**Background**

Builders, fitters and people with a home workshop need a bright mains light that they can carry in one hand, stand on rough ground and aim. We want a tripod work light: one LED floodlight on a mast of adjustable height, on three folding legs. It rides in a van or car among other tools, so the shorter it packs, the better.

**Goals**

- The top of the lamp reaches at least 1.45 m and comes down to 1.0 m or lower, with any height between.
- Packed, without the cord: at most 1,000 x 260 x 200 mm.
- Set up, it stands in a passage 900 mm wide.
- Fully raised, it stays upright on a slope of 6 degrees in any direction.
- Each height setting holds 100 N pressed straight down on the lamp, whether a weak or a strong hand did it up (1 to 3 N·m, if it is turned).
- The lamp tilts at least 45 degrees each way, turns full circle and stays where it is put.
- At least 2,000 lm from at most 35 W, spread over at least 110 degrees both across and up and down.
- Mass without the cord: at most 4.5 kg.

**Constraints**

- 220 to 240 V, 50 Hz; earthed CEE 7/7 plug on 5 m of H05RN-F 3G1.0 cord, 7 mm thick, which stows on the stand.
- Lamp sealed to IP65; safety to IEC 60598. Rain, dust, knocks, and full shifts in still air.
- 20,000 a year. Cheap to middle price: cost matters much, but it must last on site.
- We are a lamp and site-equipment maker with moulding, casting, pressing, tube and wire work, machining, welding, coating and fibreglass circuit boards. Suppliers cover extrusion, forging, turned parts, glass, electrical parts and fasteners.

## Design

**What the stand has to carry**

1. **Loads.** I expect a mass near 4.0 kg, or 39 N. With 100 N on the lamp, the ground carries 139 N. Pushed over towards one foot, the stand puts all of it there, so I design each leg for 139 N.
2. **Side force.** Fully spread, a foot stands 423 mm from the mast, the line between two feet lies 212 mm from it, and the lamp's pivot is 1,531 mm up. The stand tips between two feet at 139 x 212 / 1,531 = 19 N, and straight over one at 139 x 423 / 1,531 = 38 N. The mast must take the 38 N, or 49 N with only the top stage up.

**Getting height out of a short pack**

3. **Three tubes, not two.** With room for the base, a lock, a hand and the lamp, a two-tube mast with an outer tube of length L packs to about L + 385 mm and reaches about 2L + 300 mm. For 1.45 m it packs to 960 mm: allowed, but long. Three tubes reach 1.60 m and pack to 900 mm. The price is a second lock.
4. **Tube sizes.** Steel, 32, 26.9 and 20 mm with 1 mm walls, 439, 478 and 567 mm long. The stages travel 333 and 383 mm. At the lower lock, 38 N x 1,017 mm on a section modulus of 508 mm³ gives 76 MPa. The top tube sees more: with only its stage up, 49 N x 608 mm on 270 mm³ gives 110 MPa, against a yield of 235 MPa.
5. **Guides.** Two acetal half-shells, 70 mm long, are pegged to the foot of each sliding tube. They meet the lock's shoulder at full height, so no tube pulls out. Play is 0.15 mm a side in the middle tube and 0.25 mm in the outer one, which the leg knob can press oval.

**Holding any height by hand**

6. **Twist collar, not a spring pin.** A pin in a row of holes holds 100 N easily, but only in steps. A collar on a 3 mm pitch thread pushes a split acetal collet down a 14 degree cone, which closes it on the tube. The load pulls the wedge the same way. At a friction of 0.2 the friction angle is 11 degrees, less than the cone's, so the collet lets go when the collar is backed off half a turn.
7. **Fixing.** Each lock's sleeve stands on its tube's sawn end and snaps into two 8 mm holes. The collar's skirt keeps the catches in, without glue.

**Legs that lock as triangles**

8. **Braced legs.** A leg held only by a stop at its hinge puts 139 N x 385 mm = 54 N·m on a lever of about 10 mm, or 5.4 kN on a plastic lug. A brace acts on a lever of 143 mm and pulls with about 370 N. One sliding hub then moves all three legs together.
9. **Stops.** The upper hub lands on a welded stud with the legs 62 degrees off the mast. Folded, each brace leans on a rest in the lower hub, 3.5 degrees off the mast, before the knees can lock. The legs then lie about 6 degrees off the mast.
10. **Leg lock.** An M6 star knob presses a nylon shoe on the outer tube. A bare screw would dent the 1 mm wall.
11. **Leg sizes.** Legs are 20 x 1 mm tube and braces 14 x 1 mm. At its clamp, a leg bends under 139 N x 209 mm on 270 mm³, or 108 MPa, less than half of what its steel yields at. Hubs and leg clamps are glass-filled nylon.

**Heat out, water out**

12. **Cast aluminium housing.** A plastic shell would need a separate heat sink through a sealed wall. The casting is both: 13 upright fins, 18 mm high and 118 mm long, add 13 x 2 x 118 x 18 = 0.055 m² to a back of 0.022 m².
13. **Light source.** Thirty LEDs in three strings share 900 mA from a bought, isolated driver; at about 31 V that is 28 W. The 92 x 58 mm board stands on a hollow aluminium spacer, 18 mm high, on a milled seat, with a 0.25 mm thermal pad over and under the spacer. Each pad's resistance is 0.00025 / (2 x 0.00534) = 0.02 K/W. The spacer's two inner webs, nearest the LEDs, add 0.012 / (200 x 0.0007) = 0.09 K/W. We make fibreglass boards, so heavy copper and filled vias carry the heat through; an aluminium-core board would run cooler.
14. **Seal.** Four M4 screws outside the seal draw the frame down on the housing. That squeezes a 3 mm silicone gasket on each side of the 4 mm toughened glass by 0.6 mm. Screw holes inside the seal are blind. A membrane vent low in the back lets the lamp breathe, and a gland seals the cord. A clamp behind the gland takes pull and twist.
15. **Reflector.** Straight on its seat, the board would need a reflector 30 mm deep, which opens to only 100 degrees up and down; a taller window would make a taller lamp. So the spacer brings the board nearer the glass, and the reflector's walls run out 52 mm across and 36 mm up and down over a depth of 11 mm. The LEDs keep within 44 x 26 mm. From the outermost one, the frame's window ends 44 mm up and 28 mm forward, which leaves 2 x arctan(44 / 28) = 115 degrees open up and down. Across, the edge of the reflector's opening, 4 mm out and 2.3 mm forward, leaves 120. The glass dims slanting light, so the spread is to be tested both ways.

**Aiming**

16. **Tilt and turn.** The lamp hangs in a steel U-bracket with its pivots 130 mm above the base. Its gland sweeps a radius of 92 mm and clears the head knob, whose top lies 109 mm below the pivots. Shoulder screws seat on the housing, so the squeeze on the rubber friction washers is fixed at 0.3 mm. Undoing the head knob frees the turn.
17. **Bracket strap.** It is 25 x 4 mm, with a section modulus of 49 mm³ beside the hole in its base. 100 N on one end of the lamp, with half the lamp's weight, puts 107 N x 108 mm = 11.6 N·m there, or 235 MPa; a 2.5 mm strap would see 600 MPa and bend for good. With the mast down, the stand tips over one foot at 139 x 423 / 815 = 72 N. Even if one arm takes all of that, besides half of a load in the middle, 72 x 130 + 57 x 108 gives 15.5 N·m, or 316 MPa. The steel yields at 355 MPa.

**How each family is made at 20,000 a year**

- Housing and frame: pressure die-cast and powder coated; the housing is also milled, drilled and tapped. Walls near 2.5 mm, draft, tapered fins; seat and earth point masked.
- Hubs, clamps, sleeves, collars, collets, shells, shoe, feet and caps: injection moulded, with draft and even walls; the hubs' cross holes are drilled afterwards. Collar threads are 0.8 and 0.9 mm deep, to strip off the core.
- Knobs: moulded over bolt heads.
- Gaskets and buffer: compression moulded.
- Tubes, legs and braces: sawn, drilled and powder coated. The middle tube is drilled after coating, to give the spring pin a bare seat.
- Bracket, leg forks and friction washers: press tools. Reflector: blanked, drawn, then pierced.
- Guard and cord hooks: bent wire and rod, welded before coating.
- Top plug: cold headed, knurled, tapped and zinc plated.
- LED board: drilled, plated, etched, fitted with parts on one side and reflowed.
- Bought: driver, thermal pads, LED spacer (extruded, sawn, milled on both faces and drilled), glass, gland, vent, terminals, cord clamp, plug with cord, and fasteners.

**Order of assembly**

1. Weld forks and hooks to the legs, the stud to the outer tube, and the guard; coat them.
2. Slide the upper hub, with nut and shoe, on the outer tube; rivet on the lower hub.
3. Pin the buffer in the middle tube, lay on the shells and nest it; add sleeve, collet and collar.
4. Press the plug into the top tube and nest it in the same way.
5. Screw in the hub knob. Fit out the legs; screw on legs and braces.
6. Fit vent, spacer, board, driver, terminals and gland; clamp and wire the cord.
7. Add reflector, gasket, glass, gasket, frame and guard.
8. Clamp the bracket on the mast and hang the lamp in it.
9. Test earth, insulation, light and locks.

**Check against the brief**

Three changes that I call for are not in the model below yet, and each of them holds up its release: the leg latch, the lever clamps and the seals that brake a falling stage.

- Height: met, 1.60 m down to about 0.89 m.
- Packed size: met, about 900 x 237 x 165 mm.
- Passage of 900 mm: met, about 760 mm across the feet.
- Slope of 6 degrees: missed with the legs locked too close in. I estimate tipping at 13.0 degrees fully spread and 8.3 degrees with the legs 33 degrees out, but nothing stops a user from locking them closer. A latch that catches the upper hub only fully spread or folded must replace the leg knob. How it holds on a 1 mm wall, without reaching the guide shells that slide inside, is to be worked out.
- 100 N on each lock: missed with a weak hand. I estimate 65 to 85 N at 1 N·m; 100 N takes about 1.5 N·m greased and a little over 2 N·m dry. Lever clamps that adjust for wear must replace the collars and keep the sleeves' catches in, so that their throw sets the grip, not the hand; that throw is to be worked out.
- Tilt and turn: range met, limited only by the cord. Staying put is to be tested; I estimate 1.5 N·m of friction.
- 2,000 lm from 35 W: to be tested. Rated input is 30 W, which takes a driver of 93% efficiency.
- Spread of 110 degrees: to be tested both ways. The lamp leaves 115 degrees open up and down and 120 across, but the glass dims slanting light.
- Mass: met as drawn, 4.0 kg by estimate. The three changes may add 0.5 kg at most.
- IP65: to be tested. I expect 16 to 19% of squeeze once the frame has bowed.
- Safety to IEC 60598 and full shifts in still air: to be tested.
- Cord stowage: to be tested. Two hooks on one leg must take about 12 turns, which is tight. If the cord spills off, the hooks must reach further out.
- Knocks and life on site: not shown. Falls of the raised lamp, rough transport and repeated locking are to be tested.
- Mains: plug and cord are as asked. The driver is listed for 230 V, so its supplier must confirm 220 to 240 V.
- Price: not costed. It must be worked out before release, with the three changes included.

Other trade-offs: there is no damper, so an unlocked stage drops. Each sliding tube's foot must be closed by a lip seal, with a small air hole below, sized by test, to brake its fall but not its rise. About 95 mm stays free under the bracket, and 25 mm, room for a finger, between the two collars. For that the buffer stands out 36 mm; at 17 mm the pack would be 19 mm shorter, but the collars would close to 6 mm and pinch. How far the buffer squeezes on landing is to be checked, and the lever clamps must be no taller than the collars. The raised lamp sways an estimated 6 mm each way.

design.py (build123d, millimetres) builds the pieces and their assembly, and ends with product, the parts list, where each made piece names the folder of its shop programs. Its other words: bodies: what moves as one, the first standing still; joins: how the copies of a body hold; joints: a tree, each at 0 in the pose drawn; after: joints that move first; holds_by: the pair that keeps a setting, or hand, or load; lifted: off the floor for this move; stops: copies that meet at the end of a range; loops: pins that close a linkage; cables: drawn only; order: each copy with the way it comes from, and how far; show: about six seconds of the product at work; set: formed after fitting; comes_out: pulls right out; carries: the load of its use; yearly: how many are made in a year; spec: the ratings, loads, sizes and flows of such a product. Part 1 of 2:

FILE: design.py
"""Tripod work light: a 30 W LED floodlight on a three-part mast with folding, braced legs."""
from math import acos, cos, degrees, hypot, radians, sin, sqrt, tan

from build123d import *

UP = (Align.CENTER, Align.CENTER, Align.MIN)
DOWN = (Align.CENTER, Align.CENTER, Align.MAX)
DRAFT = 0.6  # on mouldings
SLOPE = tan(radians(DRAFT))

# Mast
TUBE_WALL = 1
OUTER_D, OUTER_L = 32, 439
MIDDLE_D, MIDDLE_L = 26.9, 478
TOP_D, TOP_L, TOP_SHOWN = 20, 567, 438
OVERLAP = 70  # so much of each sliding tube stays in the next at full height
PEG_Z, PEG_D = 10, 8  # guide shells, pegged to the foot of each sliding tube
SHELL_PLAY = {OUTER_D: 0.25, MIDDLE_D: 0.15}  # more in the outer tube, which the hub's knob presses oval
SHELL_FLAT = 1.05  # a flat along each edge of a shell keeps the gate's stub off the tube
BUFFER_D, BUFFER_TIP, BUFFER_BORE, BUFFER_OUT, BUFFER_IN, PIN_D, PIN_L = 24, 19, 7, 36, 25, 5, 28  # leaves a finger 25 between the collars
PLUG_L, PLUG_RIM, PLUG_THREAD = 20, 1.5, 10
STUD_D, STUD_L, STUD_Z = 6, 8, 142  # the upper hub lands on this stud at full spread

# Twist locks: the tube that carries it, the tube that it grips, the depth of its thread. Heights from the collar's rim
LOWER_LOCK, UPPER_LOCK = (OUTER_D, MIDDLE_D, 0.9), (MIDDLE_D, TOP_D, 0.8)
COLLAR_H, COLLAR_DOME, COLLAR_WALL, COLLAR_RIBS = 50, 40, 2, 8
LOCK_PITCH, LOCK_UNDO, THREAD_Z, THREAD_TURNS, THREAD_PLAY = 3, 180, 26, 4, 0.15
SOCKET_H, SOCKET_PLAY, SLEEVE_H, SLEEVE_WALL, BAND_H = 30, 0.1, 42, 2, 8
TONGUE_W, TONGUE_H, TONGUE_SLIT, BARB, BARB_Z = 13, 25, 5, 0.8, 5
BARB_RELIEF = 0.3  # off a barb's top and bottom, for the tube's coat and sawn length
COLLET_Z, COLLET_WAIST, COLLET_TOP, COLLET_SLOPE, SLIT_W, KEY_W = 34, 39, 45, 0.25, 4, 7.5
TAKE_UP = 2  # a collar can go so much further down, for a thin tube or a worn collet

# Hubs and knobs
HUB_D, LOWER_HUB_D, HUB_H, HUB_WALL, HINGE_Z = 42.5, 40, 40, 3, 10
HUB_PLAY, HUB_FLOOR, DRAIN_D = 0.7, 4, 6
FOLD_ANGLE, REST_H, TAIL_ROOM = 3.5, 11, 9.8  # the folded braces lean on rests, before the knees can lock
LEG_HINGE_R, BRACE_HINGE_R, HINGE_HOLE = 38, 36, 5.3
LUG_W, CHEEKS_W, CHEEK_GAP = 19.6, 21, 14.6
KNOB_Z, KNOB_ANGLE, KNOB_HOLE = 27, 60, 8.2
NUT_R, NUT_W, NUT_T, NUT_L, SHOE_R, SHOE_L = 20.1, 12, 1.5, 7.5, 18.2, 19
RIVET_Z, RIVET_HOLE, RIVET_GRIP = 12, 4.1, 5.3
STAR_D, STAR_H, STEM_D, STEM_H, LOBES = 26, 7, 12, 8, 6
BOLT_L, BOLT_Z = 25, 9

# Legs: x outward and z up the leg, from its hinge
LEG_WAYS, LEG_ANGLE = (210, 330, 90), 33  # the third leg stands behind the mast
LEG_D, LEG_L, LEG_X, LEG_TOP = 20, 419, 7, -18
FORK_T, FORK_R, FORK_EAR, FORK_LAP, FORK_CORNER = 1, 10.05, 7.5, 12, 2
CLAMP_Z, CLAMP_D, CLAMP_H, CLAMP_REACH = -196, 25, 16, 20
BRACE_D, BRACE_L, BRACE_TAIL = 14, 175, 6
FOOT_D, FOOT_H, FOOT_SOLE, FOOT_EDGE = 24, 21, 3, 2
HOOK_D, HOOK_OUT, HOOK_L, HOOK_BEND, HOOK_Z = 4, 23, 31, 6, (-100, -281)
CAP_D, CAP_L, CAP_END = 6.5, 10, 1.5

# Head: x across, y up and z forward, from the housing's flange
HEAD_W, HEAD_H, HEAD_R = 208, 156, 22
WINDOW_W, WINDOW_H, FRAME_H, FRAME_EDGE = 162, 112, 12, 6
BEVEL_X, BEVEL_Y, BEVEL_DEPTH = 7, 10, 1.2
CORNER_X, CORNER_Y = 92, 66
TUB_W, TUB_H, TUB_R, TUB_DEPTH = 170, 128, 20, 38
CAST_WALL, FLOOR_T, FLANGE_T, LIP_H, SEAL_W = 2.5, 3, 3.5, 7, 7
FINS, FIN_PITCH, FIN_H, FIN_T, FIN_L = 13, 11.5, 18, 3.2, 118
GLASS_T, GLASS_OUT, GASKET_W, GASKET_T, SQUEEZE = 4, 5.5, 2.5, 3, 0.6
EAR_X, EAR_T, PAD_W, PIVOT_Z = 105, 6.5, 20, -16
SPIGOT_D, SPIGOT_L, SHOULDER_D, SHOULDER_L = 9, 1, 6, 8
GLAND_Y, GLAND_Z, CORD_D = -69, -24, 7
GRIP_X, GRIP_Y, GRIP_H, GRIP_BITE = 8, -53, 5, 0.6  # cord clamp
REFLECTOR_T, REFLECTOR_Z, REFLECTOR_DEPTH, LIGHT_W, LIGHT_H, LIGHT_R = 0.5, -4.5, 11, 52, 34, 2
POST_X, POST_Y, POST_HOLE = 46, 60.3, 3.4
BOARD_W, BOARD_H, BOARD_R, BOARD_T, BOARD_X, BOARD_Y = 92, 58, 2, 1, 3 * FIN_PITCH, 24.5
SEAT_H, THERMAL_T = 0.5, 0.25  # the board's spacer lies on a raised seat that is milled flat
SPACER_H, SPACER_WALL, SPACER_HOLLOW, SPACER_PITCH = 18, 3, 24, 30  # it brings the board nearer the glass
DRIVER_X, DRIVER_Y, DRIVER_BOX = 6 * FIN_PITCH, 43, (26, 76, 18)
TERMINAL_AT, EARTH_AT = (3 * FIN_PITCH, -45), (-3 * FIN_PITCH, -45)
VENT_AT, VENT_HOLE, VENT_D, VENT_T = (-5.5 * FIN_PITCH, -50), 2.5, 10, 0.3  # breather, low between two fins
WIRE_D, WIRE_BEND, EYE_R, EYE_WRAP, UPRIGHTS, UPRIGHT_PITCH = 2.5, 4, 3.5, 285, 7, 27
LOOP_X, LOOP_Y = 93, 14.5
GUARD_RISE, BOW_SLOPE, BOW_WRAP = 12, 18, 67  # the uprights slope to the rails and wrap round them
STRAP_W, STRAP_T, STRAP_BEND, STRAP_H, STRAP_HOLES = 25, 4, 10, 130, (6.6, 6.4)
FRICTION_D, FRICTION_T, FRICTION_GAP = 18, 3, 2.7

# Heights and places that follow
LEAN = radians(LEG_ANGLE)
SOLE_Z = LEG_TOP - LEG_L - FOOT_SOLE
LEG_HINGE_Z = FOOT_EDGE - (LEG_X - FOOT_D / 2 + FOOT_EDGE) * sin(LEAN) - (SOLE_Z + FOOT_EDGE) * cos(LEAN)
LEG = Pos(LEG_HINGE_R, 0, LEG_HINGE_Z) * Rot(Y=-LEG_ANGLE)
KNEE = (LEG * Pos(LEG_X - CLAMP_REACH, 0, CLAMP_Z)).position
BRACE_HINGE_Z = KNEE.Z - sqrt(BRACE_L**2 - (KNEE.X - BRACE_HINGE_R) ** 2)
BRACE_ANGLE = degrees(acos((KNEE.Z - BRACE_HINGE_Z) / BRACE_L))
LOWER_HUB_Z, HUB_Z = BRACE_HINGE_Z - HINGE_Z, LEG_HINGE_Z - HINGE_Z
OUTER_Z = LOWER_HUB_Z + HUB_FLOOR
MIDDLE_Z = OUTER_Z + BUFFER_OUT
LOWER_LOCK_Z, UPPER_LOCK_Z = OUTER_Z + OUTER_L - SOCKET_H, MIDDLE_Z + MIDDLE_L - SOCKET_H
TOP_Z = UPPER_LOCK_Z + COLLAR_H + TOP_SHOWN - TOP_L
RIVETS = [Rot(Z=turn) * Pos(LOWER_HUB_D / 2, 0, RIVET_Z) * Rot(Y=90) for turn in (60, -60)]
STRAP_Z, STRAP_X = TOP_Z + TOP_L + PLUG_RIM, EAR_X + FRICTION_GAP
CEILING = GLASS_T + 2 * (GASKET_T - SQUEEZE)
RAIL_Y = CORNER_Y + EYE_R
BOARD_TOP = SEAT_H + 2 * THERMAL_T + SPACER_H + BOARD_T
GRIP_Z = GLAND_Z - GRIP_H


def mirrored(x, y):
    return [(a * x, b * y) for a in (1, -1) for b in (1, -1)]


CORNERS, POSTS = mirrored(CORNER_X, CORNER_Y), mirrored(POST_X, POST_Y)
BOARD_HOLES = [(x, y) for x in (BOARD_X, 0, -BOARD_X) for y in (BOARD_Y, -BOARD_Y)]
DRIVER_HOLES, GRIP_HOLES = [(DRIVER_X, DRIVER_Y), (DRIVER_X, -DRIVER_Y)], [(GRIP_X, GRIP_Y), (-GRIP_X, GRIP_Y)]
FLOOR_HOLES = [*(((*at, SEAT_H - TUB_DEPTH), 3) for at in BOARD_HOLES),
               *(((*at, -TUB_DEPTH), 3) for at in (*DRIVER_HOLES, TERMINAL_AT)), ((*EARTH_AT, -TUB_DEPTH), 4)]
BLIND_HOLES = FLOOR_HOLES + [((*at, REFLECTOR_Z), 3) for at in POSTS] + [((*at, GRIP_Z), 3) for at in GRIP_HOLES]
TAP_DEPTH, DRILL_DEPTH, TAP_DRILL = 7.5, 9, {3: 2.5, 4: 3.3, 5: 4.2, 6: 5, 12: 10.5}

PLUG_R = TOP_D / 2 - TUBE_WALL + 0.04
PLUG_SECTION = [(0, PLUG_RIM), (TOP_D / 2, PLUG_RIM), (TOP_D / 2, 0), (PLUG_R, 0), (PLUG_R, 1.5 - PLUG_L),
                (PLUG_R - 0.5, -PLUG_L), (6, -PLUG_L), (6, PLUG_RIM - PLUG_THREAD), (0, PLUG_RIM - PLUG_THREAD)]
FORK_SIDE = [(-FORK_EAR, FORK_EAR), (-FORK_EAR, LEG_TOP), (LEG_X - 3, LEG_TOP), (LEG_X - 3, LEG_TOP - FORK_LAP)]
HOOK_PATH = [(0, 0, 0), (HOOK_OUT, 0, 0), (HOOK_OUT, 0, HOOK_L)]
BOW_END = Vector(0, RAIL_Y) + Vector(0, 0, WIRE_D / cos(radians(BOW_WRAP / 2))).rotate(Axis.X, -BOW_SLOPE - BOW_WRAP / 2)
BOW = [Vector(0, BOW_END.Y - (GUARD_RISE + WIRE_D - BOW_END.Z) / tan(radians(BOW_SLOPE)), GUARD_RISE + WIRE_D),
       BOW_END, BOW_END + Vector(0, WIRE_D + 0.2).rotate(Axis.X, -BOW_SLOPE - BOW_WRAP)]
UPRIGHT_PATH = [(0, side * p.Y, p.Z) for side in (-1, 1) for p in BOW[::side]]
LOOP_HALF = [(LOOP_X, 0.1, 0), (LOOP_X, LOOP_Y, 0), (LOOP_X - 8, LOOP_Y, GUARD_RISE),
             (8 - LOOP_X, LOOP_Y, GUARD_RISE), (-LOOP_X, LOOP_Y, 0)]
LOOP_PATH = LOOP_HALF + [(x, -y, z) for x, y, z in reversed(LOOP_HALF)]


def turned(*points):
    """A ring or disc from its half section (r, z)."""
    with BuildPart() as part:
        with BuildSketch(Plane.XZ):
            Polygon(*points, align=None)
        revolve()
    return part.part


def slab(w, h, r, z, height, taper=0, x=0, edge=0):
    """A rounded rectangle at z that narrows as it rises (or sinks), with its far edge rounded."""
    with BuildPart() as part:
        for level, less in ((z, 0), (z + height, abs(height) * tan(radians(taper)))):
            with BuildSketch(Plane((x, 0, level))):
                RectangleRounded(w - 2 * less, h - 2 * less, r - less)
        loft(ruled=True)
        if edge:
            fillet(part.edges().group_by(Axis.Z)[-1 if height > 0 else 0], edge)
    return part.part


def round_tub(out, z, height, taper=0, edge=0):
    """A slab that follows the mouth of the housing, so much further out."""
    return slab(TUB_W + 2 * out, TUB_H + 2 * out, TUB_R + out, z, height, taper, edge=edge)


def tube(d, length, hole=0, *heights):
    with BuildPart() as part:
        Cylinder(d / 2, length, align=UP)
        Cylinder(d / 2 - TUBE_WALL, length, align=UP, mode=Mode.SUBTRACT)
        for z in heights:
            with Locations((0, 0, z)):
                Cylinder(hole / 2, 2 * d, rotation=(90, 0, 0), mode=Mode.SUBTRACT)
    return part.part


def bent_wire(points, d, bend):
    with BuildPart() as part:
        with BuildLine() as path:
            FilletPolyline(*points, radius=bend)
        with BuildSketch(Plane(points[0], z_dir=Vector(points[1]) - points[0])):
            Circle(d / 2)
        sweep(path=path.wire())
    return part.part


# ---- Mast

def make_outer_tube():
    with BuildPart() as part:
        add(tube(OUTER_D, OUTER_L, PEG_D, OUTER_L - SOCKET_H + BARB_Z))
        with Locations(*[Pos(Z=-HUB_FLOOR) * WAYS[2] * at for at in RIVETS]):
            Cylinder(RIVET_HOLE / 2, 2 * RIVET_GRIP, align=DOWN, mode=Mode.SUBTRACT)
    return part.part


def make_middle_tube():
    with BuildPart() as part:
        add(tube(MIDDLE_D, MIDDLE_L, PEG_D, PEG_Z, MIDDLE_L - SOCKET_H + BARB_Z))
        with Locations((0, 0, PEG_Z)):
            Cylinder(PIN_D / 2, PIN_L, rotation=(0, 90, 0), mode=Mode.SUBTRACT)
    return part.part


def make_top_tube():
    return tube(TOP_D, TOP_L, PEG_D, PEG_Z)


def make_shell(big, small, depth):
    """Half a long guide bush with its peg along z. It also stops the tube at full height."""
    bore = big / 2 - TUBE_WALL
    with BuildPart() as part:
        with BuildSketch(Plane.XZ.offset(PEG_Z)):
            Circle(bore - SHELL_PLAY[big])
            Rectangle(2 * (bore - SHELL_FLAT), big, mode=Mode.INTERSECT)
            Circle(small / 2 + 0.1, mode=Mode.SUBTRACT)
            split(bisect_by=Plane.XZ.offset(-3), keep=Keep.BOTTOM)
        extrude(amount=-OVERLAP)
        Cylinder(PEG_D / 2 - 0.1, small / 2 + 0.5, align=UP)
        Cylinder(small / 2 - TUBE_WALL, 2 * PEG_Z, rotation=(90, 0, 0), mode=Mode.SUBTRACT)
    return part.part


def make_buffer():
    """Pinned in the foot of the middle tube: the top tube lands on it, and it lands in the lower hub."""
    with BuildPart() as part:
        add(turned((BUFFER_BORE / 2, -BUFFER_OUT), (BUFFER_TIP / 2, -BUFFER_OUT), (BUFFER_TIP / 2 + 1, 0), (BUFFER_D / 2, PEG_Z - PIN_D),
                   (BUFFER_D / 2, PEG_Z), (BUFFER_D / 2 - 0.5, BUFFER_IN), (BUFFER_BORE / 2, BUFFER_IN)))
        with Locations((0, 0, PEG_Z)):
            Cylinder(PIN_D / 2, PIN_L, rotation=(0, 90, 0), mode=Mode.SUBTRACT)
    return part.part


def ridge(root, crest, z, turns, draft=0):
    """Turns of a coarse right-hand thread with flanks of 30 degrees, from z upward."""
    depth, flank = crest - root, tan(radians(30))
    tip = LOCK_PITCH / 4 - THREAD_PLAY / 3 - abs(depth) / 2 * flank
    foot, base = crest - 1.25 * depth, tip + 1.25 * abs(depth) * flank
    with BuildPart() as turn:
        with BuildLine():
            Helix(LOCK_PITCH, LOCK_PITCH, root)
        with BuildSketch(Plane.XZ):
            Polygon((foot, base), (crest, tip), (crest + 2 * tip * tan(radians(draft)), -tip), (foot, -base), align=None)
        sweep(is_frenet=True)
    return [Pos(Z=z + k * LOCK_PITCH) * turn.part for k in range(turns)]


def cone_r(big, z):
    """Radius of the cone between sleeve and collet."""
    return big / 2 + 0.3 - (SLEEVE_H - z) * COLLET_SLOPE


def sleeve_hollows(big, small):
    """The socket for the tube, and the cone with a groove down to each barb."""
    r, bore, floor = big / 2 + SOCKET_PLAY, small / 2 + 0.25, COLLET_Z - TAKE_UP
    blade = slab(PEG_D + 0.5, 2 * big, 1, BARB_Z, SLEEVE_H - BARB_Z, -DRAFT)
    with BuildPart() as socket:
        Cone(r + SOCKET_H * SLOPE, r, SOCKET_H, align=UP)
        add(blade, mode=Mode.SUBTRACT)
    with BuildPart() as cone:
        add(turned((0, BARB_Z), (r, BARB_Z), (r + (SLEEVE_H - BARB_Z) * SLOPE, SLEEVE_H), (0, SLEEVE_H)))
        add(blade, mode=Mode.INTERSECT)
        add(turned((0, SOCKET_H), (bore, SOCKET_H), (bore, floor - 0.3), (cone_r(big, floor), floor),
                   (cone_r(big, SLEEVE_H), SLEEVE_H), (0, SLEEVE_H)))
    return socket.part, cone.part


def make_sleeve(big, small, depth):
    """It carries the thread and the cone. Two barbs snap into the tube, and the collar's skirt keeps them there."""
    root, tip = big / 2 + SLEEVE_WALL, big / 2 - BARB
    with BuildPart() as barbs:  # they fill their holes sideways, against the collar's torque
        for shift, mode in ((BARB_RELIEF, Mode.ADD), (-BARB_RELIEF, Mode.INTERSECT)):
            with Locations((0, 0, BARB_Z + shift)):
                Cylinder(PEG_D / 2 - 0.1, big + SLEEVE_WALL, rotation=(90, 0, 0), mode=mode)
        add(turned((0, 0), (big / 2 + 0.8, 0), (tip, BARB_Z - 1), (tip + 0.1, TONGUE_H), (0, TONGUE_H)), mode=Mode.SUBTRACT)
    with BuildPart() as part:
        add(turned((0, 0), (root + depth, 0), (root + depth, BAND_H - 2), (root, BAND_H), (root, SLEEVE_H), (0, SLEEVE_H)))
        add(ridge(root, root + depth, THREAD_Z, THREAD_TURNS))
        add(sleeve_hollows(big, small), mode=Mode.SUBTRACT)
        add(barbs.part)
        with BuildSketch(Plane.XZ), GridLocations(TONGUE_W + TONGUE_SLIT, 0, 2, 1):
            SlotOverall(2 * TONGUE_H, TONGUE_SLIT, rotation=90)
        extrude(amount=big, both=True, mode=Mode.SUBTRACT)
    return part.part


def collet_bore(small):
    """Drafted both ways from its waist, which lies inside the cone."""
    side = [(small / 2 + abs(z - COLLET_WAIST) * SLOPE, z) for z in (COLLET_Z, COLLET_WAIST, COLLET_TOP)]
    return turned((0, COLLET_Z), *side, (0, COLLET_TOP))


def make_collet(big, small, depth):
    """A split wedge, keyed in a groove of the sleeve. The collar and the load both press it into the cone."""
    height = COLLET_TOP - COLLET_Z
    with BuildPart() as part:
        add(turned((0, COLLET_Z), (cone_r(big, COLLET_Z), COLLET_Z), (cone_r(big, COLLET_TOP), COLLET_TOP), (0, COLLET_TOP)))
        add(slab(4, KEY_W, 1, COLLET_Z, height, -DRAFT, x=big / 2 - 2.3), rotation=(0, 0, 90))
        add(collet_bore(small), mode=Mode.SUBTRACT)
        # A flat above the sleeve's mouth sinks the gate's stub, clear of the collar and the cone
        split(bisect_by=Plane((cone_r(big, SLEEVE_H), 0, SLEEVE_H), z_dir=(1, 0, -SLOPE)), keep=Keep.BOTTOM)
        with BuildSketch(Plane.XZ), Locations((0, COLLET_Z + height / 2)):
            Trapezoid(SLIT_W, height, 89)
        extrude(amount=big, mode=Mode.SUBTRACT)
    return part.part


def make_collar(big, small, depth):
    """It presses on the collet's flat top. Its greased thread is shallow, to strip off the core."""
    crest, mouth = big / 2 + SLEEVE_WALL + THREAD_PLAY, small / 2 + 0.4
    root, outside = crest + depth, crest + depth + COLLAR_WALL
    shoulder = (outside - COLLAR_DOME * SLOPE, COLLAR_DOME)
    with BuildPart() as part:
        with BuildSketch(Plane.XZ):
            with BuildLine():
                Polyline((mouth + 1.5, COLLAR_H), (mouth, COLLAR_H), (mouth + 0.1, COLLET_TOP), (crest - 0.7, COLLET_TOP),
                         (crest, SLEEVE_H + TAKE_UP), (root - 0.1, COLLAR_DOME + 0.5), (root + 0.4, 0), (outside, 0), shoulder)
                TangentArc(shoulder, (mouth + 1.5, COLLAR_H), tangent=(-SLOPE, 1))
            make_face()
        revolve()
        with PolarLocations(0, COLLAR_RIBS, 180 / COLLAR_RIBS):
            add(slab(2.2, 3.2, 1, 0, COLLAR_DOME - 1, DRAFT, x=outside - 0.3, edge=0.4))
        add(ridge(root, crest, THREAD_Z - LOCK_PITCH / 2 + THREAD_PLAY, THREAD_TURNS, draft=5))
    return part.part


def make_top_plug():
    """Tapped M6 for the head knob. A straight knurl, whose crests stand 0.2 proud, bites into the top tube."""
    with BuildPart() as part:
        add(turned(*PLUG_SECTION))
        Hole(6 / 2)
    return part.part

# ---- Hubs and legs

def hub(d, reach, width, nose_r):
    """A solid barrel with three lugs."""
    r = d / 2
    with BuildPart() as lug:
        for height in (HUB_H, -HINGE_Z):
            add(slab(2 * reach, width, 1, HINGE_Z, height, DRAFT, x=reach))
        with BuildSketch(Plane.XZ):
            with BuildLine():
                nose = CenterArc((reach, HINGE_Z), nose_r, -90, 165)
                Polyline(nose @ 1, (15, 25), (15, 0), nose @ 0)
            make_face()
        extrude(amount=width, both=True, mode=Mode.INTERSECT)
    with BuildPart() as part:
        add(turned((0, 0), (r - HINGE_Z * SLOPE, 0), (r, HINGE_Z), (r - (HUB_H - HINGE_Z) * SLOPE, HUB_H), (0, HUB_H)))
        fillet(part.edges().sort_by(Axis.Z)[-1], 1.5)
        with PolarLocations(0, len(LEG_WAYS)):
            add(lug.part)
    return part.part

def make_upper_hub(holes=True):
    """Six ribs and a lip slide on the tube. Its cross holes, like the lower hub's, are drilled after moulding."""
    bore, fit, lip = HUB_D / 2 - HUB_WALL, (OUTER_D + HUB_PLAY) / 2, HUB_H - HUB_WALL
    with BuildPart() as hollow:
        add(slab(22, LUG_W - 2 * HUB_WALL, 1.5, 0, 25, DRAFT, x=HUB_D / 2 + 10.5))
        split(bisect_by=Plane((LEG_HINGE_R, 0, HINGE_Z + 4.5), z_dir=(0.3, 0, 1)), keep=Keep.BOTTOM)
    with BuildPart() as part:
        add(hub(HUB_D, LEG_HINGE_R, LUG_W, 8))
        Cone(bore, bore - lip * SLOPE, lip, align=UP, mode=Mode.SUBTRACT)
        with PolarLocations(0, 6):
            add(slab(4, 2.6, 0.5, HUB_H - 2, 2 - HUB_H, DRAFT, x=bore - 1))
        add(turned((0, 0), (fit + lip * SLOPE * 0.9, 0), (fit, lip), (fit, HUB_H), (0, HUB_H)), mode=Mode.SUBTRACT)
        with PolarLocations(0, len(LEG_WAYS)):
            add(hollow.part, mode=Mode.SUBTRACT)
        with Locations(Rot(Z=KNOB_ANGLE)):  # pad and slot for the knob's nut and shoe
            for height in (HUB_H - 0.7 - HINGE_Z, -HINGE_Z):
                add(slab(6.4, NUT_W + 8, 3, HINGE_Z, height, DRAFT, x=NUT_R + 0.4))
            add(slab(8, NUT_W + 1.4, 0.6, 0, KNOB_Z + SHOE_L / 2 + 0.3, DRAFT, x=NUT_R - 4 + (KNOB_Z + NUT_W / 2) * SLOPE),
                mode=Mode.SUBTRACT)
        if holes:
            with PolarLocations(LEG_HINGE_R, len(LEG_WAYS)), Locations((0, 0, HINGE_Z)):
                Cylinder(HINGE_HOLE / 2, LUG_W, rotation=(90, 0, 0), mode=Mode.SUBTRACT)
            with Locations(Rot(Z=KNOB_ANGLE) * Pos(NUT_R, 0, KNOB_Z)):
                Cylinder(KNOB_HOLE / 2, 10, rotation=(0, 90, 0), mode=Mode.SUBTRACT)
    return part.part


def hub_socket():
    """The outer tube stands on this socket's floor, which takes the braces' pull."""
    r = OUTER_D / 2 + SOCKET_PLAY
    return turned((0, 0), (DRAIN_D / 2, 0), (DRAIN_D / 2 + 0.1, HUB_FLOOR), (r, HUB_FLOOR),
                  (r + (HUB_H - HUB_FLOOR) * SLOPE, HUB_H), (0, HUB_H))


def rest_rib():
    return slab(14, 5.8, 1, HINGE_Z, REST_H, FOLD_ANGLE, x=LOWER_HUB_D / 2 + 5)


def make_lower_hub(holes=True):
    """Each lug is a pair of cheeks, between which a brace swings out until it is nearly level."""
    with BuildPart() as rest:  # it cradles the folded brace and clears its tail
        add(rest_rib())
        with Locations((BRACE_HINGE_R, 0, HINGE_Z)):
            Cylinder(BRACE_D / 2, HUB_H, rotation=(0, FOLD_ANGLE, 0), mode=Mode.SUBTRACT)
            Cylinder(TAIL_ROOM, CHEEK_GAP, rotation=(90, 0, 0), mode=Mode.SUBTRACT)
    with BuildPart() as part:
        add(hub(LOWER_HUB_D, BRACE_HINGE_R, CHEEKS_W, 9.5))
        add(hub_socket(), mode=Mode.SUBTRACT)
        with PolarLocations(0, len(LEG_WAYS)):
            for height in (HUB_H, -HINGE_Z):
                add(slab(40, CHEEK_GAP, 2, HINGE_Z, height, -DRAFT, x=LOWER_HUB_D / 2 + 19.8), mode=Mode.SUBTRACT)
            add(rest.part)
        if holes:
            with PolarLocations(BRACE_HINGE_R, len(LEG_WAYS)), Locations((0, 0, HINGE_Z)):
                Cylinder(HINGE_HOLE / 2, CHEEKS_W, rotation=(90, 0, 0), mode=Mode.SUBTRACT)
            with Locations(*RIVETS):  # between the lugs, where the riveter has room
                Cylinder(RIVET_HOLE / 2, 2 * RIVET_GRIP, mode=Mode.SUBTRACT)
    return part.part


def make_hub_shoe():
    """The hub knob presses this nylon saddle on the thin, coated tube. Its ledge hangs on the nut's base."""
    ledge = (SHOE_L - NUT_W) / 2 - 0.3
    with BuildPart() as part:
        add(slab(SHOE_L, NUT_W, 0.6, SHOE_R, -4, 2))
        add(slab(ledge, NUT_W, 0.6, SHOE_R, NUT_T, 2, x=(ledge - SHOE_L) / 2))
        with Locations((0, 0, -0.2)):  # the saddle suits the coated tube
            Cylinder(OUTER_D / 2 + 0.2, SHOE_L, rotation=(0, 90, 0), mode=Mode.SUBTRACT)
    return part.part


def make_knob():
    """A star knob, moulded over the head of an M6 bolt."""
    with BuildPart() as part:
        with BuildSketch(Plane.XY.offset(STEM_H)) as star:
            Circle(STAR_D / 2)
            with PolarLocations(STAR_D / 2 + 1.5, LOBES, 180 / LOBES):
                Circle(4, mode=Mode.SUBTRACT)
            fillet(star.vertices(), 2.5)
        extrude(amount=STAR_H)
        draft(part.faces().sort_by(Axis.Z)[1:-1], Plane.XY.offset(STEM_H), 1)
        fillet(part.edges().group_by(Axis.Z)[-1], 1.5)
        Cone(STEM_D / 2 - 0.3, STEM_D / 2, STEM_H, align=UP)
        with PolarLocations(STAR_D / 2 - 4, LOBES), Locations((0, 0, STEM_H)):  # cored lobes
            Cone(2, 1.8, STAR_H - 2.5, align=UP, mode=Mode.SUBTRACT)
        with Locations((0, 0, BOLT_Z)):
            add(make_knob_bolt(), mode=Mode.SUBTRACT)
    return part.part


def make_leg():
    return tube(LEG_D, LEG_L, HINGE_HOLE, CLAMP_Z - LEG_TOP + LEG_L)


def make_fork():
    """The leg's opened top end is a pressed U, welded on the tube."""
    with BuildPart() as part:
        with BuildSketch(Plane.XY.offset(LEG_TOP - FORK_LAP)):
            with Locations((LEG_X - 20, 0)):
                SlotCenterToCenter(40, 2 * (FORK_R + FORK_T))
                SlotCenterToCenter(40, 2 * FORK_R, mode=Mode.SUBTRACT)
        extrude(amount=FORK_EAR - LEG_TOP + FORK_LAP)
        with BuildSketch(Plane.XZ) as side:
            Polygon(*FORK_SIDE, (30, LEG_TOP - FORK_LAP), (30, FORK_EAR), align=None)
            fillet(side.vertices().sort_by(Axis.X)[:4], FORK_CORNER)
            Circle(HINGE_HOLE / 2, mode=Mode.SUBTRACT)
        extrude(amount=LEG_D, both=True, mode=Mode.INTERSECT)
    return part.part


def make_clamp():
    """A saddle that is bolted through the leg; its ears carry the brace."""
    bore = LEG_D / 2 + 0.15  # it slides over the leg's coat
    with BuildPart() as part:
        with BuildSketch():
            Circle(CLAMP_D / 2)
            Rectangle(11, CLAMP_D + 0.4)
            Rectangle(CLAMP_REACH + CLAMP_H, CHEEKS_W, align=(Align.MAX, Align.CENTER))
        extrude(amount=CLAMP_H / 2, both=True, taper=DRAFT)
        with Locations(Rot(), Rot(X=180)):
            Cone(bore, bore + CLAMP_H * SLOPE, CLAMP_H, align=UP, mode=Mode.SUBTRACT)
            add(slab(2 * CLAMP_REACH, CHEEK_GAP, 1, 0, CLAMP_H, -DRAFT, x=-CLAMP_REACH), mode=Mode.SUBTRACT)
        with BuildSketch(Plane.XZ):
            SlotCenterToCenter(2 * CLAMP_REACH, CLAMP_H)
            with Locations((0, 0), (-CLAMP_REACH, 0)):
                Circle(HINGE_HOLE / 2, mode=Mode.SUBTRACT)
        extrude(amount=CLAMP_D, both=True, mode=Mode.INTERSECT)
    return part.part


def make_brace():
    return tube(BRACE_D, BRACE_L + 2 * BRACE_TAIL, HINGE_HOLE, BRACE_TAIL, BRACE_TAIL + BRACE_L)


def cap(d, height, on, end, edge):
    """A soft cap that is stretched over a tube or rod, with a gripping ring inside its mouth."""
    bore = on * 0.96 / 2
    with BuildPart() as part:
        Cone(d / 2, d / 2 + height * SLOPE, height, align=UP)
        fillet(part.edges().sort_by(Axis.Z)[0], edge)
        add(turned((0, end), (bore, end), (bore, height - 4), (bore - 0.2, height - 3), (bore, height - 2), (bore, height),
                   (0, height)), mode=Mode.SUBTRACT)
    return part.part


def make_foot():
    with BuildPart() as part:
        add(cap(FOOT_D, FOOT_H, LEG_D, FOOT_SOLE, FOOT_EDGE))
        Hole(3 / 2)  # drains the leg
    return part.part


def make_hook():
    return bent_wire(HOOK_PATH, HOOK_D, HOOK_BEND)


def make_hook_cap():
    return cap(CAP_D, CAP_L, HOOK_D, CAP_END, 2)


# ---- Head

def pad(plane, z, length):
    """A round-ended pad that hangs from the flange down to its hole at z."""
    with BuildPart() as part:
        with BuildSketch(plane):
            with BuildLine():
                end = CenterArc((0, z), PAD_W / 2, 183, 174)
                top = PAD_W / 2 - z * tan(radians(3))
                Polyline(end @ 1, (top, 0), (-top, 0), end @ 0)
            make_face()
        extrude(amount=-length)
    return part.part


def make_housing(holes=True, stock=0):
    """A finned tub with a flange, a lip round the glass and an ear at each side."""
    back = -TUB_DEPTH - FLOOR_T
    with BuildPart() as ear:
        add(pad(Plane.YZ.offset(EAR_X), PIVOT_Z, EAR_X - TUB_W / 2))
        for width, z in ((PAD_W - 5, -FLANGE_T), (2 * PAD_W, PIVOT_Z)):
            add(slab(30, width, 1.5, z, -30, -2, x=EAR_X - EAR_T - 15.5 - (z + FLANGE_T) * tan(radians(2))), mode=Mode.SUBTRACT)
        with Locations((EAR_X, 0, PIVOT_Z)):  # holds the friction washer and seats the pivot's shoulder
            Cone(SPIGOT_D / 2, SPIGOT_D / 2 - 0.1, SPIGOT_L, rotation=(0, 90, 0), align=UP)
    with BuildPart() as hollow:  # posts for the reflector stand against its long walls
        add(round_tub(0, 0, -TUB_DEPTH, 2, edge=2))
        for x, y in POSTS:
            with Locations(Pos(x, 0) * Rot(Z=90 if y > 0 else -90)):
                add(slab(17.4, 7.4, 3.2, back, REFLECTOR_Z - back, 1.5, x=POST_Y + 5), mode=Mode.SUBTRACT)
    with BuildPart() as part:
        add(slab(HEAD_W, HEAD_H, HEAD_R, 0, -FLANGE_T, 3, edge=1))
        add(round_tub(CAST_WALL, 0, back, 2, edge=4.5))
        with GridLocations(FIN_PITCH, 0, FINS, 1):
            add(slab(FIN_T, FIN_L, 1.4, back + 1, -FIN_H - 1, 2.3))
        for z in (-FLANGE_T, back):
            level = part.faces().filter_by(Plane.XY).filter_by_position(Axis.Z, z - 0.1, z + 0.1)[0]
            fillet([edge for root in level.inner_wires() for edge in root.edges()], 1)
        add(round_tub(SEAL_W + CAST_WALL, 0, LIP_H, 3))
        add(round_tub(SEAL_W, 0, LIP_H, -4), mode=Mode.SUBTRACT)
        with PolarLocations(0, 2):
            add(ear.part)
        add(pad(Plane.XZ.offset(-GLAND_Y), GLAND_Z, 6))
        with Locations(*[(x, y, back + 1) for (x, y, _), _ in FLOOR_HOLES], *[(*at, -1) for at in CORNERS]):
            Cone(3.8, 4.3, 10, align=DOWN)
        add(hollow.part, mode=Mode.SUBTRACT)
        add(slab(BOARD_W + 2, BOARD_H + 2, BOARD_R + 1, -TUB_DEPTH, SEAT_H + stock, 10))
        with Locations(*[(*at, -TUB_DEPTH) for at in GRIP_HOLES]):
            Cone(4, 3.5, GRIP_Z + TUB_DEPTH, align=UP)
        if holes:
            for at, d in BLIND_HOLES:
                core = TAP_DRILL[d] / 2
                with Locations(at):
                    add(turned((0, 0), (d / 2, 0), (d / 2, -TAP_DEPTH), (core, -TAP_DEPTH), (core, -DRILL_DEPTH),
                               (0, -DRILL_DEPTH - 0.6 * core)), mode=Mode.SUBTRACT)
            with Locations(*CORNERS):
                Cylinder(4 / 2, 12, align=DOWN, mode=Mode.SUBTRACT)
            with Locations((*VENT_AT, -TUB_DEPTH)):
                Cylinder(VENT_HOLE / 2, FLOOR_T, align=DOWN, mode=Mode.SUBTRACT)
            with PolarLocations(EAR_X, 2), Locations((0, 0, PIVOT_Z)):
                Cylinder(5 / 2, 2 * EAR_T + 3, rotation=(0, 90, 0), mode=Mode.SUBTRACT)
            with Locations((0, GLAND_Y, GLAND_Z)):  # M12 x 1.5 for the gland, EN 60423
                Cylinder(12 / 2, 16, rotation=(90, 0, 0), mode=Mode.SUBTRACT)
    return part.part


def make_frame():
    with BuildPart() as hollow:
        add(slab(HEAD_W - 2 * CAST_WALL, HEAD_H - 2 * CAST_WALL, HEAD_R - CAST_WALL, 0, CEILING, 3.5, edge=3))
        with Locations(*mirrored(CORNER_X + 1, CORNER_Y + 1)):
            add(turned((0, -1), (5.6, -1), (6.4, FRAME_H), (0, FRAME_H)), mode=Mode.SUBTRACT)
    with BuildPart() as part:
        add(slab(HEAD_W, HEAD_H, HEAD_R, 0, FRAME_H, 2, edge=FRAME_EDGE))
        with BuildSketch(Plane.XY.offset(FRAME_H)):  # the face slopes in to the window
            RectangleRounded(WINDOW_W + 2 * BEVEL_X, WINDOW_H + 2 * BEVEL_Y, 8)
        with BuildSketch(Plane.XY.offset(FRAME_H - BEVEL_DEPTH)):
            RectangleRounded(WINDOW_W, WINDOW_H, 2)
        loft(ruled=True, mode=Mode.SUBTRACT)
        with Locations(*[(*at, FRAME_H) for at in CORNERS]):  # flat seats for the guard's eyes
            Cone(5.2, 5, 2.5, align=DOWN)
        add(hollow.part, mode=Mode.SUBTRACT)
        add(slab(WINDOW_W, WINDOW_H, 2, CEILING, FRAME_H - CEILING, -30), mode=Mode.SUBTRACT)
        with Locations(*CORNERS):
            add(turned((0, -1), (2.85, -1), (2.25, CEILING), (2.6, FRAME_H + 1), (0, FRAME_H + 1)), mode=Mode.SUBTRACT)
    return part.part


def make_gasket():
    """Narrow and soft (40 Shore A), to spare the frame. One lies on each side of the glass and round its edge."""
    with BuildPart() as part:
        add(round_tub(SEAL_W - 0.1, 0, CEILING / 2 - 0.1))
        add(round_tub(GLASS_OUT + 0.1, GASKET_T, GLASS_T), mode=Mode.SUBTRACT)
        add(round_tub(GLASS_OUT - GASKET_W, 0, GASKET_T), mode=Mode.SUBTRACT)
    return part.part


def funnel(under):
    """What lies behind the reflector's face, or behind a skin so far under it."""
    top, bottom = REFLECTOR_T - under, REFLECTOR_T - under - REFLECTOR_DEPTH
    runs = (WINDOW_W - LIGHT_W) / 2 - 3, (WINDOW_H - LIGHT_H) / 2 - 3
    gx, gy = (2 * under * (hypot(run, REFLECTOR_DEPTH) - run) / REFLECTOR_DEPTH for run in runs)
    with BuildPart() as part:
        add(slab(HEAD_W + 30, HEAD_H + 30, 5, top, -REFLECTOR_DEPTH - 10))
        with BuildSketch(Plane.XY.offset(top)):
            RectangleRounded(WINDOW_W + gx, WINDOW_H + gy, 7)
        with BuildSketch(Plane.XY.offset(bottom)):
            RectangleRounded(LIGHT_W + 6 + gx, LIGHT_H + 6 + gy, 5)
        loft(ruled=True, mode=Mode.SUBTRACT)
        for z, r in ((top, 2.5 - under), (bottom, 2 + under)):
            fillet([e for e in part.edges(Select.ALL).filter_by_position(Axis.Z, z - 0.01, z + 0.01)
                    if abs(e.center().X) < TUB_W / 2 and abs(e.center().Y) < TUB_H / 2], r)
    return part.part


def make_reflector():
    with BuildPart() as part:
        add(funnel(0))
        add(funnel(REFLECTOR_T), mode=Mode.SUBTRACT)
        with BuildSketch():
            RectangleRounded(TUB_W - 1.6, TUB_H - 1.6, TUB_R - 0.8)
            RectangleRounded(LIGHT_W, LIGHT_H, LIGHT_R, mode=Mode.SUBTRACT)
            with Locations(*POSTS):
                Circle(POST_HOLE / 2, mode=Mode.SUBTRACT)
        extrude(amount=REFLECTOR_DEPTH + 1, both=True, mode=Mode.INTERSECT)
    return part.part


def board(thickness):
    with BuildPart() as part:
        add(slab(BOARD_W, BOARD_H, BOARD_R, 0, thickness))
        with Locations(*BOARD_HOLES):
            Hole(3.2 / 2)
    return part.part


def make_led_board():
    return board(BOARD_T)


def make_guard_rail():
    """A cross wire with an eye at each end that closes round a screw of the frame."""
    with BuildPart() as part:
        with BuildLine() as path:
            Line((-CORNER_X, EYE_R), (CORNER_X, EYE_R))
            for side in (1, -1):
                CenterArc((side * CORNER_X, 0), EYE_R, 90, -side * EYE_WRAP)
        with BuildSketch(Plane(path.wire() @ 0, z_dir=path.wire() % 0)):
            Circle(WIRE_D / 2)
        sweep(path=path.wire())
    return part.part


def make_guard_upright():
    return bent_wire(UPRIGHT_PATH, WIRE_D, WIRE_D)


def make_guard_loop():
    """One loop gives the two middle cross wires, and dips to the frame as a tab at each side."""
    return bent_wire(LOOP_PATH, WIRE_D, WIRE_BEND)


def make_bracket():
    with BuildPart() as part:
        with BuildSketch(Plane.XZ):
            with Locations((0, STRAP_H + STRAP_T)):
                RectangleRounded(2 * (STRAP_X + STRAP_T), 2 * (STRAP_H + STRAP_T), STRAP_BEND + STRAP_T)
                RectangleRounded(2 * STRAP_X, 2 * STRAP_H, STRAP_BEND, mode=Mode.SUBTRACT)
        extrude(amount=STRAP_W / 2, both=True)
        with BuildSketch(Plane.YZ):
            SlotCenterToCenter(2 * STRAP_H, STRAP_W, rotation=90)
            with Locations((0, STRAP_H)):
                Circle(STRAP_HOLES[1] / 2, mode=Mode.SUBTRACT)
        extrude(amount=HEAD_W, both=True, mode=Mode.INTERSECT)
        Hole(STRAP_HOLES[0] / 2)
    return part.part


def washer(bore, d, t):
    return turned((bore / 2, 0), (d / 2, 0), (d / 2, t), (bore / 2, t))


def make_friction_washer():
    return washer(SPIGOT_D, FRICTION_D, FRICTION_T)


# ---- Bought parts

def hexagon(across, height, bore=0):
    with BuildPart() as part:
        with BuildSketch():
            RegularPolygon(across / 2, 6, major_radius=False)
            if bore:
                Circle(bore / 2, mode=Mode.SUBTRACT)
        extrude(amount=height)
    return part.part


def screw(d, length, head_d, head_h, socket=0):
    """A pan head screw with a cross recess, or a cap screw with a hexagon socket."""
    with BuildPart() as part:
        Cylinder(head_d / 2, head_h, align=UP)
        fillet(part.edges().sort_by(Axis.Z)[-1], head_h * (0.1 if socket else 0.55))
        Cylinder(d / 2, length, align=DOWN)
        with BuildSketch(Plane.XY.offset(head_h)):
            if socket:
                RegularPolygon(socket / 2, 6, major_radius=False)
            else:
                Rectangle(d * 0.9, d * 0.2)
                Rectangle(d * 0.2, d * 0.9)
        extrude(amount=-head_h / 2, mode=Mode.SUBTRACT)
    return part.part


def make_knob_bolt():
    with BuildPart() as part:
        add(hexagon(10, 4), rotation=(0, 0, 30))
        Cylinder(6 / 2, BOLT_L, align=DOWN)
    return part.part


def make_lock_nut():
    with BuildPart() as part:
        add(hexagon(8, 4.7, 5))
        add(turned((2.5, 4.7), (3.75, 4.7), (3.2, 6.2), (2.5, 6.2)))
    return part.part


def make_hub_nut():
    with BuildPart() as part:
        Box(NUT_W, NUT_W, NUT_T, align=DOWN)
        Cylinder(8 / 2, NUT_L, align=UP)
        Hole(6 / 2)
    return part.part


def make_hub_rivet():
    """A blind rivet, as set."""
    r, back = RIVET_HOLE / 2, -RIVET_GRIP
    return turned((1.2, 1.3), (2.6, 1.1), (4, 0.2), (4, 0), (r, 0), (r, back), (2.8, back), (2.8, back - 1.5),
                  (2, back - 3.5), (1.2, back - 3.5))


def make_pivot_screw():
    """Its shoulder seats on the ear, so the washers' preload is fixed."""
    with BuildPart() as part:
        add(screw(5, SHOULDER_L + 9.5, 10, 4.5, 3))
        Cylinder(SHOULDER_D / 2, SHOULDER_L, align=DOWN)
    return part.part


def make_gland():
    with BuildPart() as part:
        add(turned((0, -8), (6, -8), (6, 5.5), (7.3, 5.5), (7.3, 18), (5, 22), (0, 22)))
        add(hexagon(15, 3.5))
        with Locations((0, 0, 10)):
            add(hexagon(15, 7))
        Hole(CORD_D / 2)
    return part.part


def make_cord_clamp():
    """One of two bars that are screwed shut on the cord's jacket."""
    with BuildPart() as part:
        add(slab(2 * GRIP_X + 8, 7, 3, 0, GRIP_H))
        with GridLocations(2 * GRIP_X, 0, 2, 1):
            Hole(3.4 / 2)
        with Locations((0, 0, -GRIP_BITE)):
            Cylinder(CORD_D / 2, 2 * CORD_D, rotation=(90, 0, 0), mode=Mode.SUBTRACT)
    return part.part


def make_led_spacer():
    """A hollow extrusion, milled flat on both faces. The board's screws pass through its hollows."""
    with BuildPart() as part:
        Box(BOARD_W, BOARD_H, SPACER_H, align=UP)
        with GridLocations(SPACER_PITCH, 0, 3, 1), Locations((0, 0, SPACER_WALL)):
            Box(SPACER_HOLLOW, 2 * BOARD_H, SPACER_H - 2 * SPACER_WALL, align=UP, mode=Mode.SUBTRACT)
        with Locations(*BOARD_HOLES):
            Hole(3.4 / 2)
    return part.part


def make_glass():
    return round_tub(GLASS_OUT, 0, GLASS_T)

def make_driver():
    with BuildPart() as part:
        Box(*DRIVER_BOX, align=UP)
        add(slab(12, 2 * DRIVER_Y + 10, 3, 0, 1))
        with GridLocations(0, 2 * DRIVER_Y, 1, 2):
            Hole(3.4 / 2)
    return part.part


def make_terminal_block():
    with BuildPart() as part:
        Box(18, 20, 2, align=UP)
        with GridLocations(0, 13.5, 1, 2):
            Box(18, 6.5, 13, align=UP)
        Hole(3.2 / 2)
    return part.part


def make_earth_lug():
    with BuildPart() as part:
        with BuildSketch():
            Circle(4)
            Rectangle(8, 4, align=(Align.MAX, Align.CENTER))
            Circle(4.3 / 2, mode=Mode.SUBTRACT)
        extrude(amount=0.8)
        with Locations((-10, 0, 0)):
            Box(7, 4, 3.5, align=UP)
    return part.part


def make_mains_plug():
    """CEE 7/7: pins of 4.8, 19 apart."""
    with BuildPart() as part:
        add(turned((0, 0), (5, 0), (6.5, 20), (15, 32), (18.5, 44), (18.5, 62), (0, 62)))
        with GridLocations(0, 19, 1, 2), Locations((0, 0, 62)):
            Cylinder(4.8 / 2, 19, align=UP)
    return part.part


# ---- Places

WAYS = [Rot(Z=way) for way in LEG_WAYS]
LEGS = [way * LEG for way in WAYS]

FACING = [Rot(X=-90), Rot(X=90), Rot(X=90)]  # the heads of the front legs' screws look forward
LEG_HINGES = [way * Pos(LEG_HINGE_R, 0, LEG_HINGE_Z) * side for way, side in zip(WAYS, FACING)]
BRACE_HINGES = [way * Pos(BRACE_HINGE_R, 0, BRACE_HINGE_Z) * side for way, side in zip(WAYS, FACING)]
KNEES = [way * Pos(KNEE) * side for way, side in zip(WAYS, FACING)]
SADDLES = [leg * Pos(LEG_X, 0, CLAMP_Z) * side for leg, side in zip(LEGS, FACING)]
HINGES = [(at, FORK_R + FORK_T) for at in LEG_HINGES] + [(at, CHEEKS_W / 2) for at in BRACE_HINGES + KNEES]
HOOKS = [LEGS[0] * Pos(LEG_X + LEG_D / 2, 0, z) * Rot(X=turn) for z, turn in zip(HOOK_Z, (0, 180))]
LOWER_HUB = Pos(Z=LOWER_HUB_Z) * WAYS[2]
HUB_KNOB = WAYS[2] * Rot(Z=KNOB_ANGLE) * Pos(Z=HUB_Z + KNOB_Z) * Rot(Y=90)
BOLTS = [HUB_KNOB * Pos(Z=SHOE_R + BOLT_L), Pos(Z=STRAP_Z + STRAP_T + 1.6 + BOLT_Z)]
HEAD = Pos(0, PIVOT_Z, STRAP_Z + STRAP_H) * Rot(X=90)
FLOOR = HEAD * Pos(Z=-TUB_DEPTH)
PIVOTS = [Pos(Z=STRAP_Z + STRAP_H) * Rot(Y=turn) for turn in (90, -90)]
GUARD = HEAD * Pos(Z=FRAME_H + WIRE_D / 2)
MAINS_PLUG = Pos(540, -36, 18.5) * Rot(Y=90)

if __name__ == "__main__":
    leg, fork, clamp, brace, foot = make_leg(), make_fork(), make_clamp(), make_brace(), make_foot()
    middle_shell, top_shell = make_shell(*LOWER_LOCK), make_shell(*UPPER_LOCK)
    knob, bolt, nut, gasket, upright = make_knob(), make_knob_bolt(), make_lock_nut(), make_gasket(), make_guard_upright()
    hinge_screw, small_screw = screw(5, 30, 9.5, 3.7), screw(3, 6, 5.6, 2.4)
    assembly = Compound(children=[
        Pos(Z=OUTER_Z) * make_outer_tube(),  # Outer tube-1
        Pos(Z=MIDDLE_Z) * make_middle_tube(),  # Middle tube-1
        Pos(Z=TOP_Z) * make_top_tube(),  # Top tube-1
        *[Pos(Z=MIDDLE_Z + PEG_Z) * Rot(Z=turn) * Rot(X=90) * middle_shell for turn in (0, 180)],  # Middle shell
        *[Pos(Z=TOP_Z + PEG_Z) * Rot(Z=turn) * Rot(X=90) * top_shell for turn in (0, 180)],  # Top shell
        Pos(Z=MIDDLE_Z) * make_buffer(),  # Buffer-1
        Pos(Z=MIDDLE_Z + PEG_Z) * Rot(Y=90) * Cylinder(PIN_D / 2, PIN_L),  # Buffer pin-1
        Pos(Z=LOWER_LOCK_Z) * make_sleeve(*LOWER_LOCK),  # Lower sleeve-1
        Pos(Z=LOWER_LOCK_Z) * make_collet(*LOWER_LOCK),  # Lower collet-1
        Pos(Z=LOWER_LOCK_Z) * make_collar(*LOWER_LOCK),  # Lower collar-1
        Pos(Z=UPPER_LOCK_Z) * make_sleeve(*UPPER_LOCK),  # Upper sleeve-1
        Pos(Z=UPPER_LOCK_Z) * make_collet(*UPPER_LOCK),  # Upper collet-1
        Pos(Z=UPPER_LOCK_Z) * make_collar(*UPPER_LOCK),  # Upper collar-1
        Pos(Z=TOP_Z + TOP_L) * make_top_plug(),  # Top plug-1
        Pos(Z=HUB_Z) * WAYS[2] * make_upper_hub(),  # Upper hub-1
        LOWER_HUB * make_lower_hub(),  # Lower hub-1
        *[LOWER_HUB * at * make_hub_rivet() for at in RIVETS],  # Hub rivet
        Pos(0, OUTER_D / 2, OUTER_Z + STUD_Z) * Rot(X=-90) * Cylinder(STUD_D / 2, STUD_L, align=UP),  # Stop stud-1
        HUB_KNOB * Pos(Z=NUT_R) * make_hub_nut(),  # Hub nut-1
        HUB_KNOB * make_hub_shoe(),  # Hub shoe-1
        *[at * bolt for at in BOLTS],  # Knob bolt
        *[at * Pos(Z=-BOLT_Z) * knob for at in BOLTS],  # Knob
        Pos(Z=STRAP_Z + STRAP_T) * washer(6.4, 12, 1.6),  # Knob washer-1
        *[at * Pos(LEG_X, 0, LEG_TOP - LEG_L) * leg for at in LEGS],  # Leg
        *[at * fork for at in LEGS],  # Fork
        *[at * Pos(LEG_X, 0, CLAMP_Z) * clamp for at in LEGS],  # Leg clamp
        *[at * Pos(LEG_X, 0, SOLE_Z) * foot for at in LEGS],  # Foot
        *[way * Pos(BRACE_HINGE_R, 0, BRACE_HINGE_Z) * Rot(Y=BRACE_ANGLE) * Pos(Z=-BRACE_TAIL) * brace for way in WAYS],  # Brace
        *[at * make_hook() for at in HOOKS],  # Cord hook
        *[at * Pos(HOOK_OUT, 0, HOOK_L + CAP_END) * Rot(X=180) * make_hook_cap() for at in HOOKS],  # Hook cap
        *[at * Pos(Z=half) * hinge_screw for at, half in HINGES],  # Hinge screw
        *[at * Rot(X=180) * Pos(Z=half) * nut for at, half in HINGES],  # Hinge nut
        *[at * Pos(Z=CLAMP_D / 2 + 0.2) * screw(5, 35, 9.5, 3.7) for at in SADDLES],  # Clamp screw
        *[at * Rot(X=180) * Pos(Z=CLAMP_D / 2 + 0.2) * nut for at in SADDLES],  # Clamp nut
        Pos(Z=STRAP_Z) * make_bracket(),  # Bracket-1
        *[at * Pos(Z=EAR_X) * make_friction_washer() for at in PIVOTS],  # Friction washer
        *[at * Pos(Z=STRAP_X + STRAP_T) * washer(6.4, 12, 1.6) for at in PIVOTS],  # Pivot washer
        *[at * Pos(Z=STRAP_X + STRAP_T + 1.6) * washer(6.4, 12, 0.5) for at in PIVOTS],  # Spring washer
        *[at * Pos(Z=EAR_X + SPIGOT_L + SHOULDER_L) * make_pivot_screw() for at in PIVOTS],  # Pivot screw
        HEAD * make_housing(),  # Housing-1
        FLOOR * Pos(*VENT_AT) * Cylinder(VENT_D / 2, VENT_T, align=UP),  # Membrane vent-1
        *[FLOOR * Pos(Z=z) * board(THERMAL_T) for z in (SEAT_H, SEAT_H + THERMAL_T + SPACER_H)],  # Thermal pad
        FLOOR * Pos(Z=SEAT_H + THERMAL_T) * make_led_spacer(),  # LED spacer-1
        FLOOR * Pos(Z=BOARD_TOP - BOARD_T) * make_led_board(),  # LED board-1
        *[FLOOR * Pos(*at, BOARD_TOP) * screw(3, 25, 5.6, 2.4) for at in BOARD_HOLES],  # Board screw
        FLOOR * Pos(X=DRIVER_X) * make_driver(),  # Driver-1
        *[FLOOR * Pos(*at, 1) * small_screw for at in DRIVER_HOLES],  # Driver screw
        FLOOR * Pos(*TERMINAL_AT) * make_terminal_block(),  # Terminal block-1
        FLOOR * Pos(*TERMINAL_AT, 2) * screw(3, 8, 5.6, 2.4),  # Terminal screw-1
        FLOOR * Pos(*EARTH_AT) * Rot(Z=180) * make_earth_lug(),  # Earth lug-1
        FLOOR * Pos(*EARTH_AT, 0.8) * washer(4.3, 8, 0.9),  # Earth washer-1
        FLOOR * Pos(*EARTH_AT, 1.7) * screw(4, 8, 8, 3.1),  # Earth screw-1
        HEAD * Pos(0, GLAND_Y, GLAND_Z) * Rot(X=90) * make_gland(),  # Cable gland-1
        *[HEAD * Pos(0, GRIP_Y, GLAND_Z) * Rot(Y=turn) * make_cord_clamp() for turn in (180, 0)],  # Cord clamp
        *[HEAD * Pos(*at, GLAND_Z + GRIP_H) * screw(3, 16, 5.6, 2.4) for at in GRIP_HOLES],  # Cord clamp screw
        HEAD * Pos(Z=REFLECTOR_Z) * make_reflector(),  # Reflector-1
        *[HEAD * Pos(*at, REFLECTOR_Z + REFLECTOR_T) * small_screw for at in POSTS],  # Reflector screw
        *[at * gasket for at in (HEAD, HEAD * Pos(Z=CEILING) * Rot(X=180))],  # Gasket
        HEAD * Pos(Z=GASKET_T - SQUEEZE) * make_glass(),  # Glass-1
        HEAD * make_frame(),  # Frame-1
        *[GUARD * Rot(Z=turn) * Pos(Y=CORNER_Y) * make_guard_rail() for turn in (0, 180)],  # Guard rail
        *[GUARD * Pos(X=(k - UPRIGHTS // 2) * UPRIGHT_PITCH) * upright for k in range(UPRIGHTS)],  # Guard upright
        GUARD * make_guard_loop(),  # Guard loop-1
        *[HEAD * Pos(*at, FRAME_H + WIRE_D) * washer(4.3, 9, 0.8) for at in CORNERS],  # Frame washer
        *[HEAD * Pos(*at, FRAME_H + WIRE_D + 0.8) * screw(4, 25, 8, 3.1) for at in CORNERS],  # Frame screw
        MAINS_PLUG * make_mains_plug(),  # Mains plug-1
    ])


# ---- The product

def spot(place, *point):
    return tuple((place * Pos(*point or (0, 0, 0))).position)
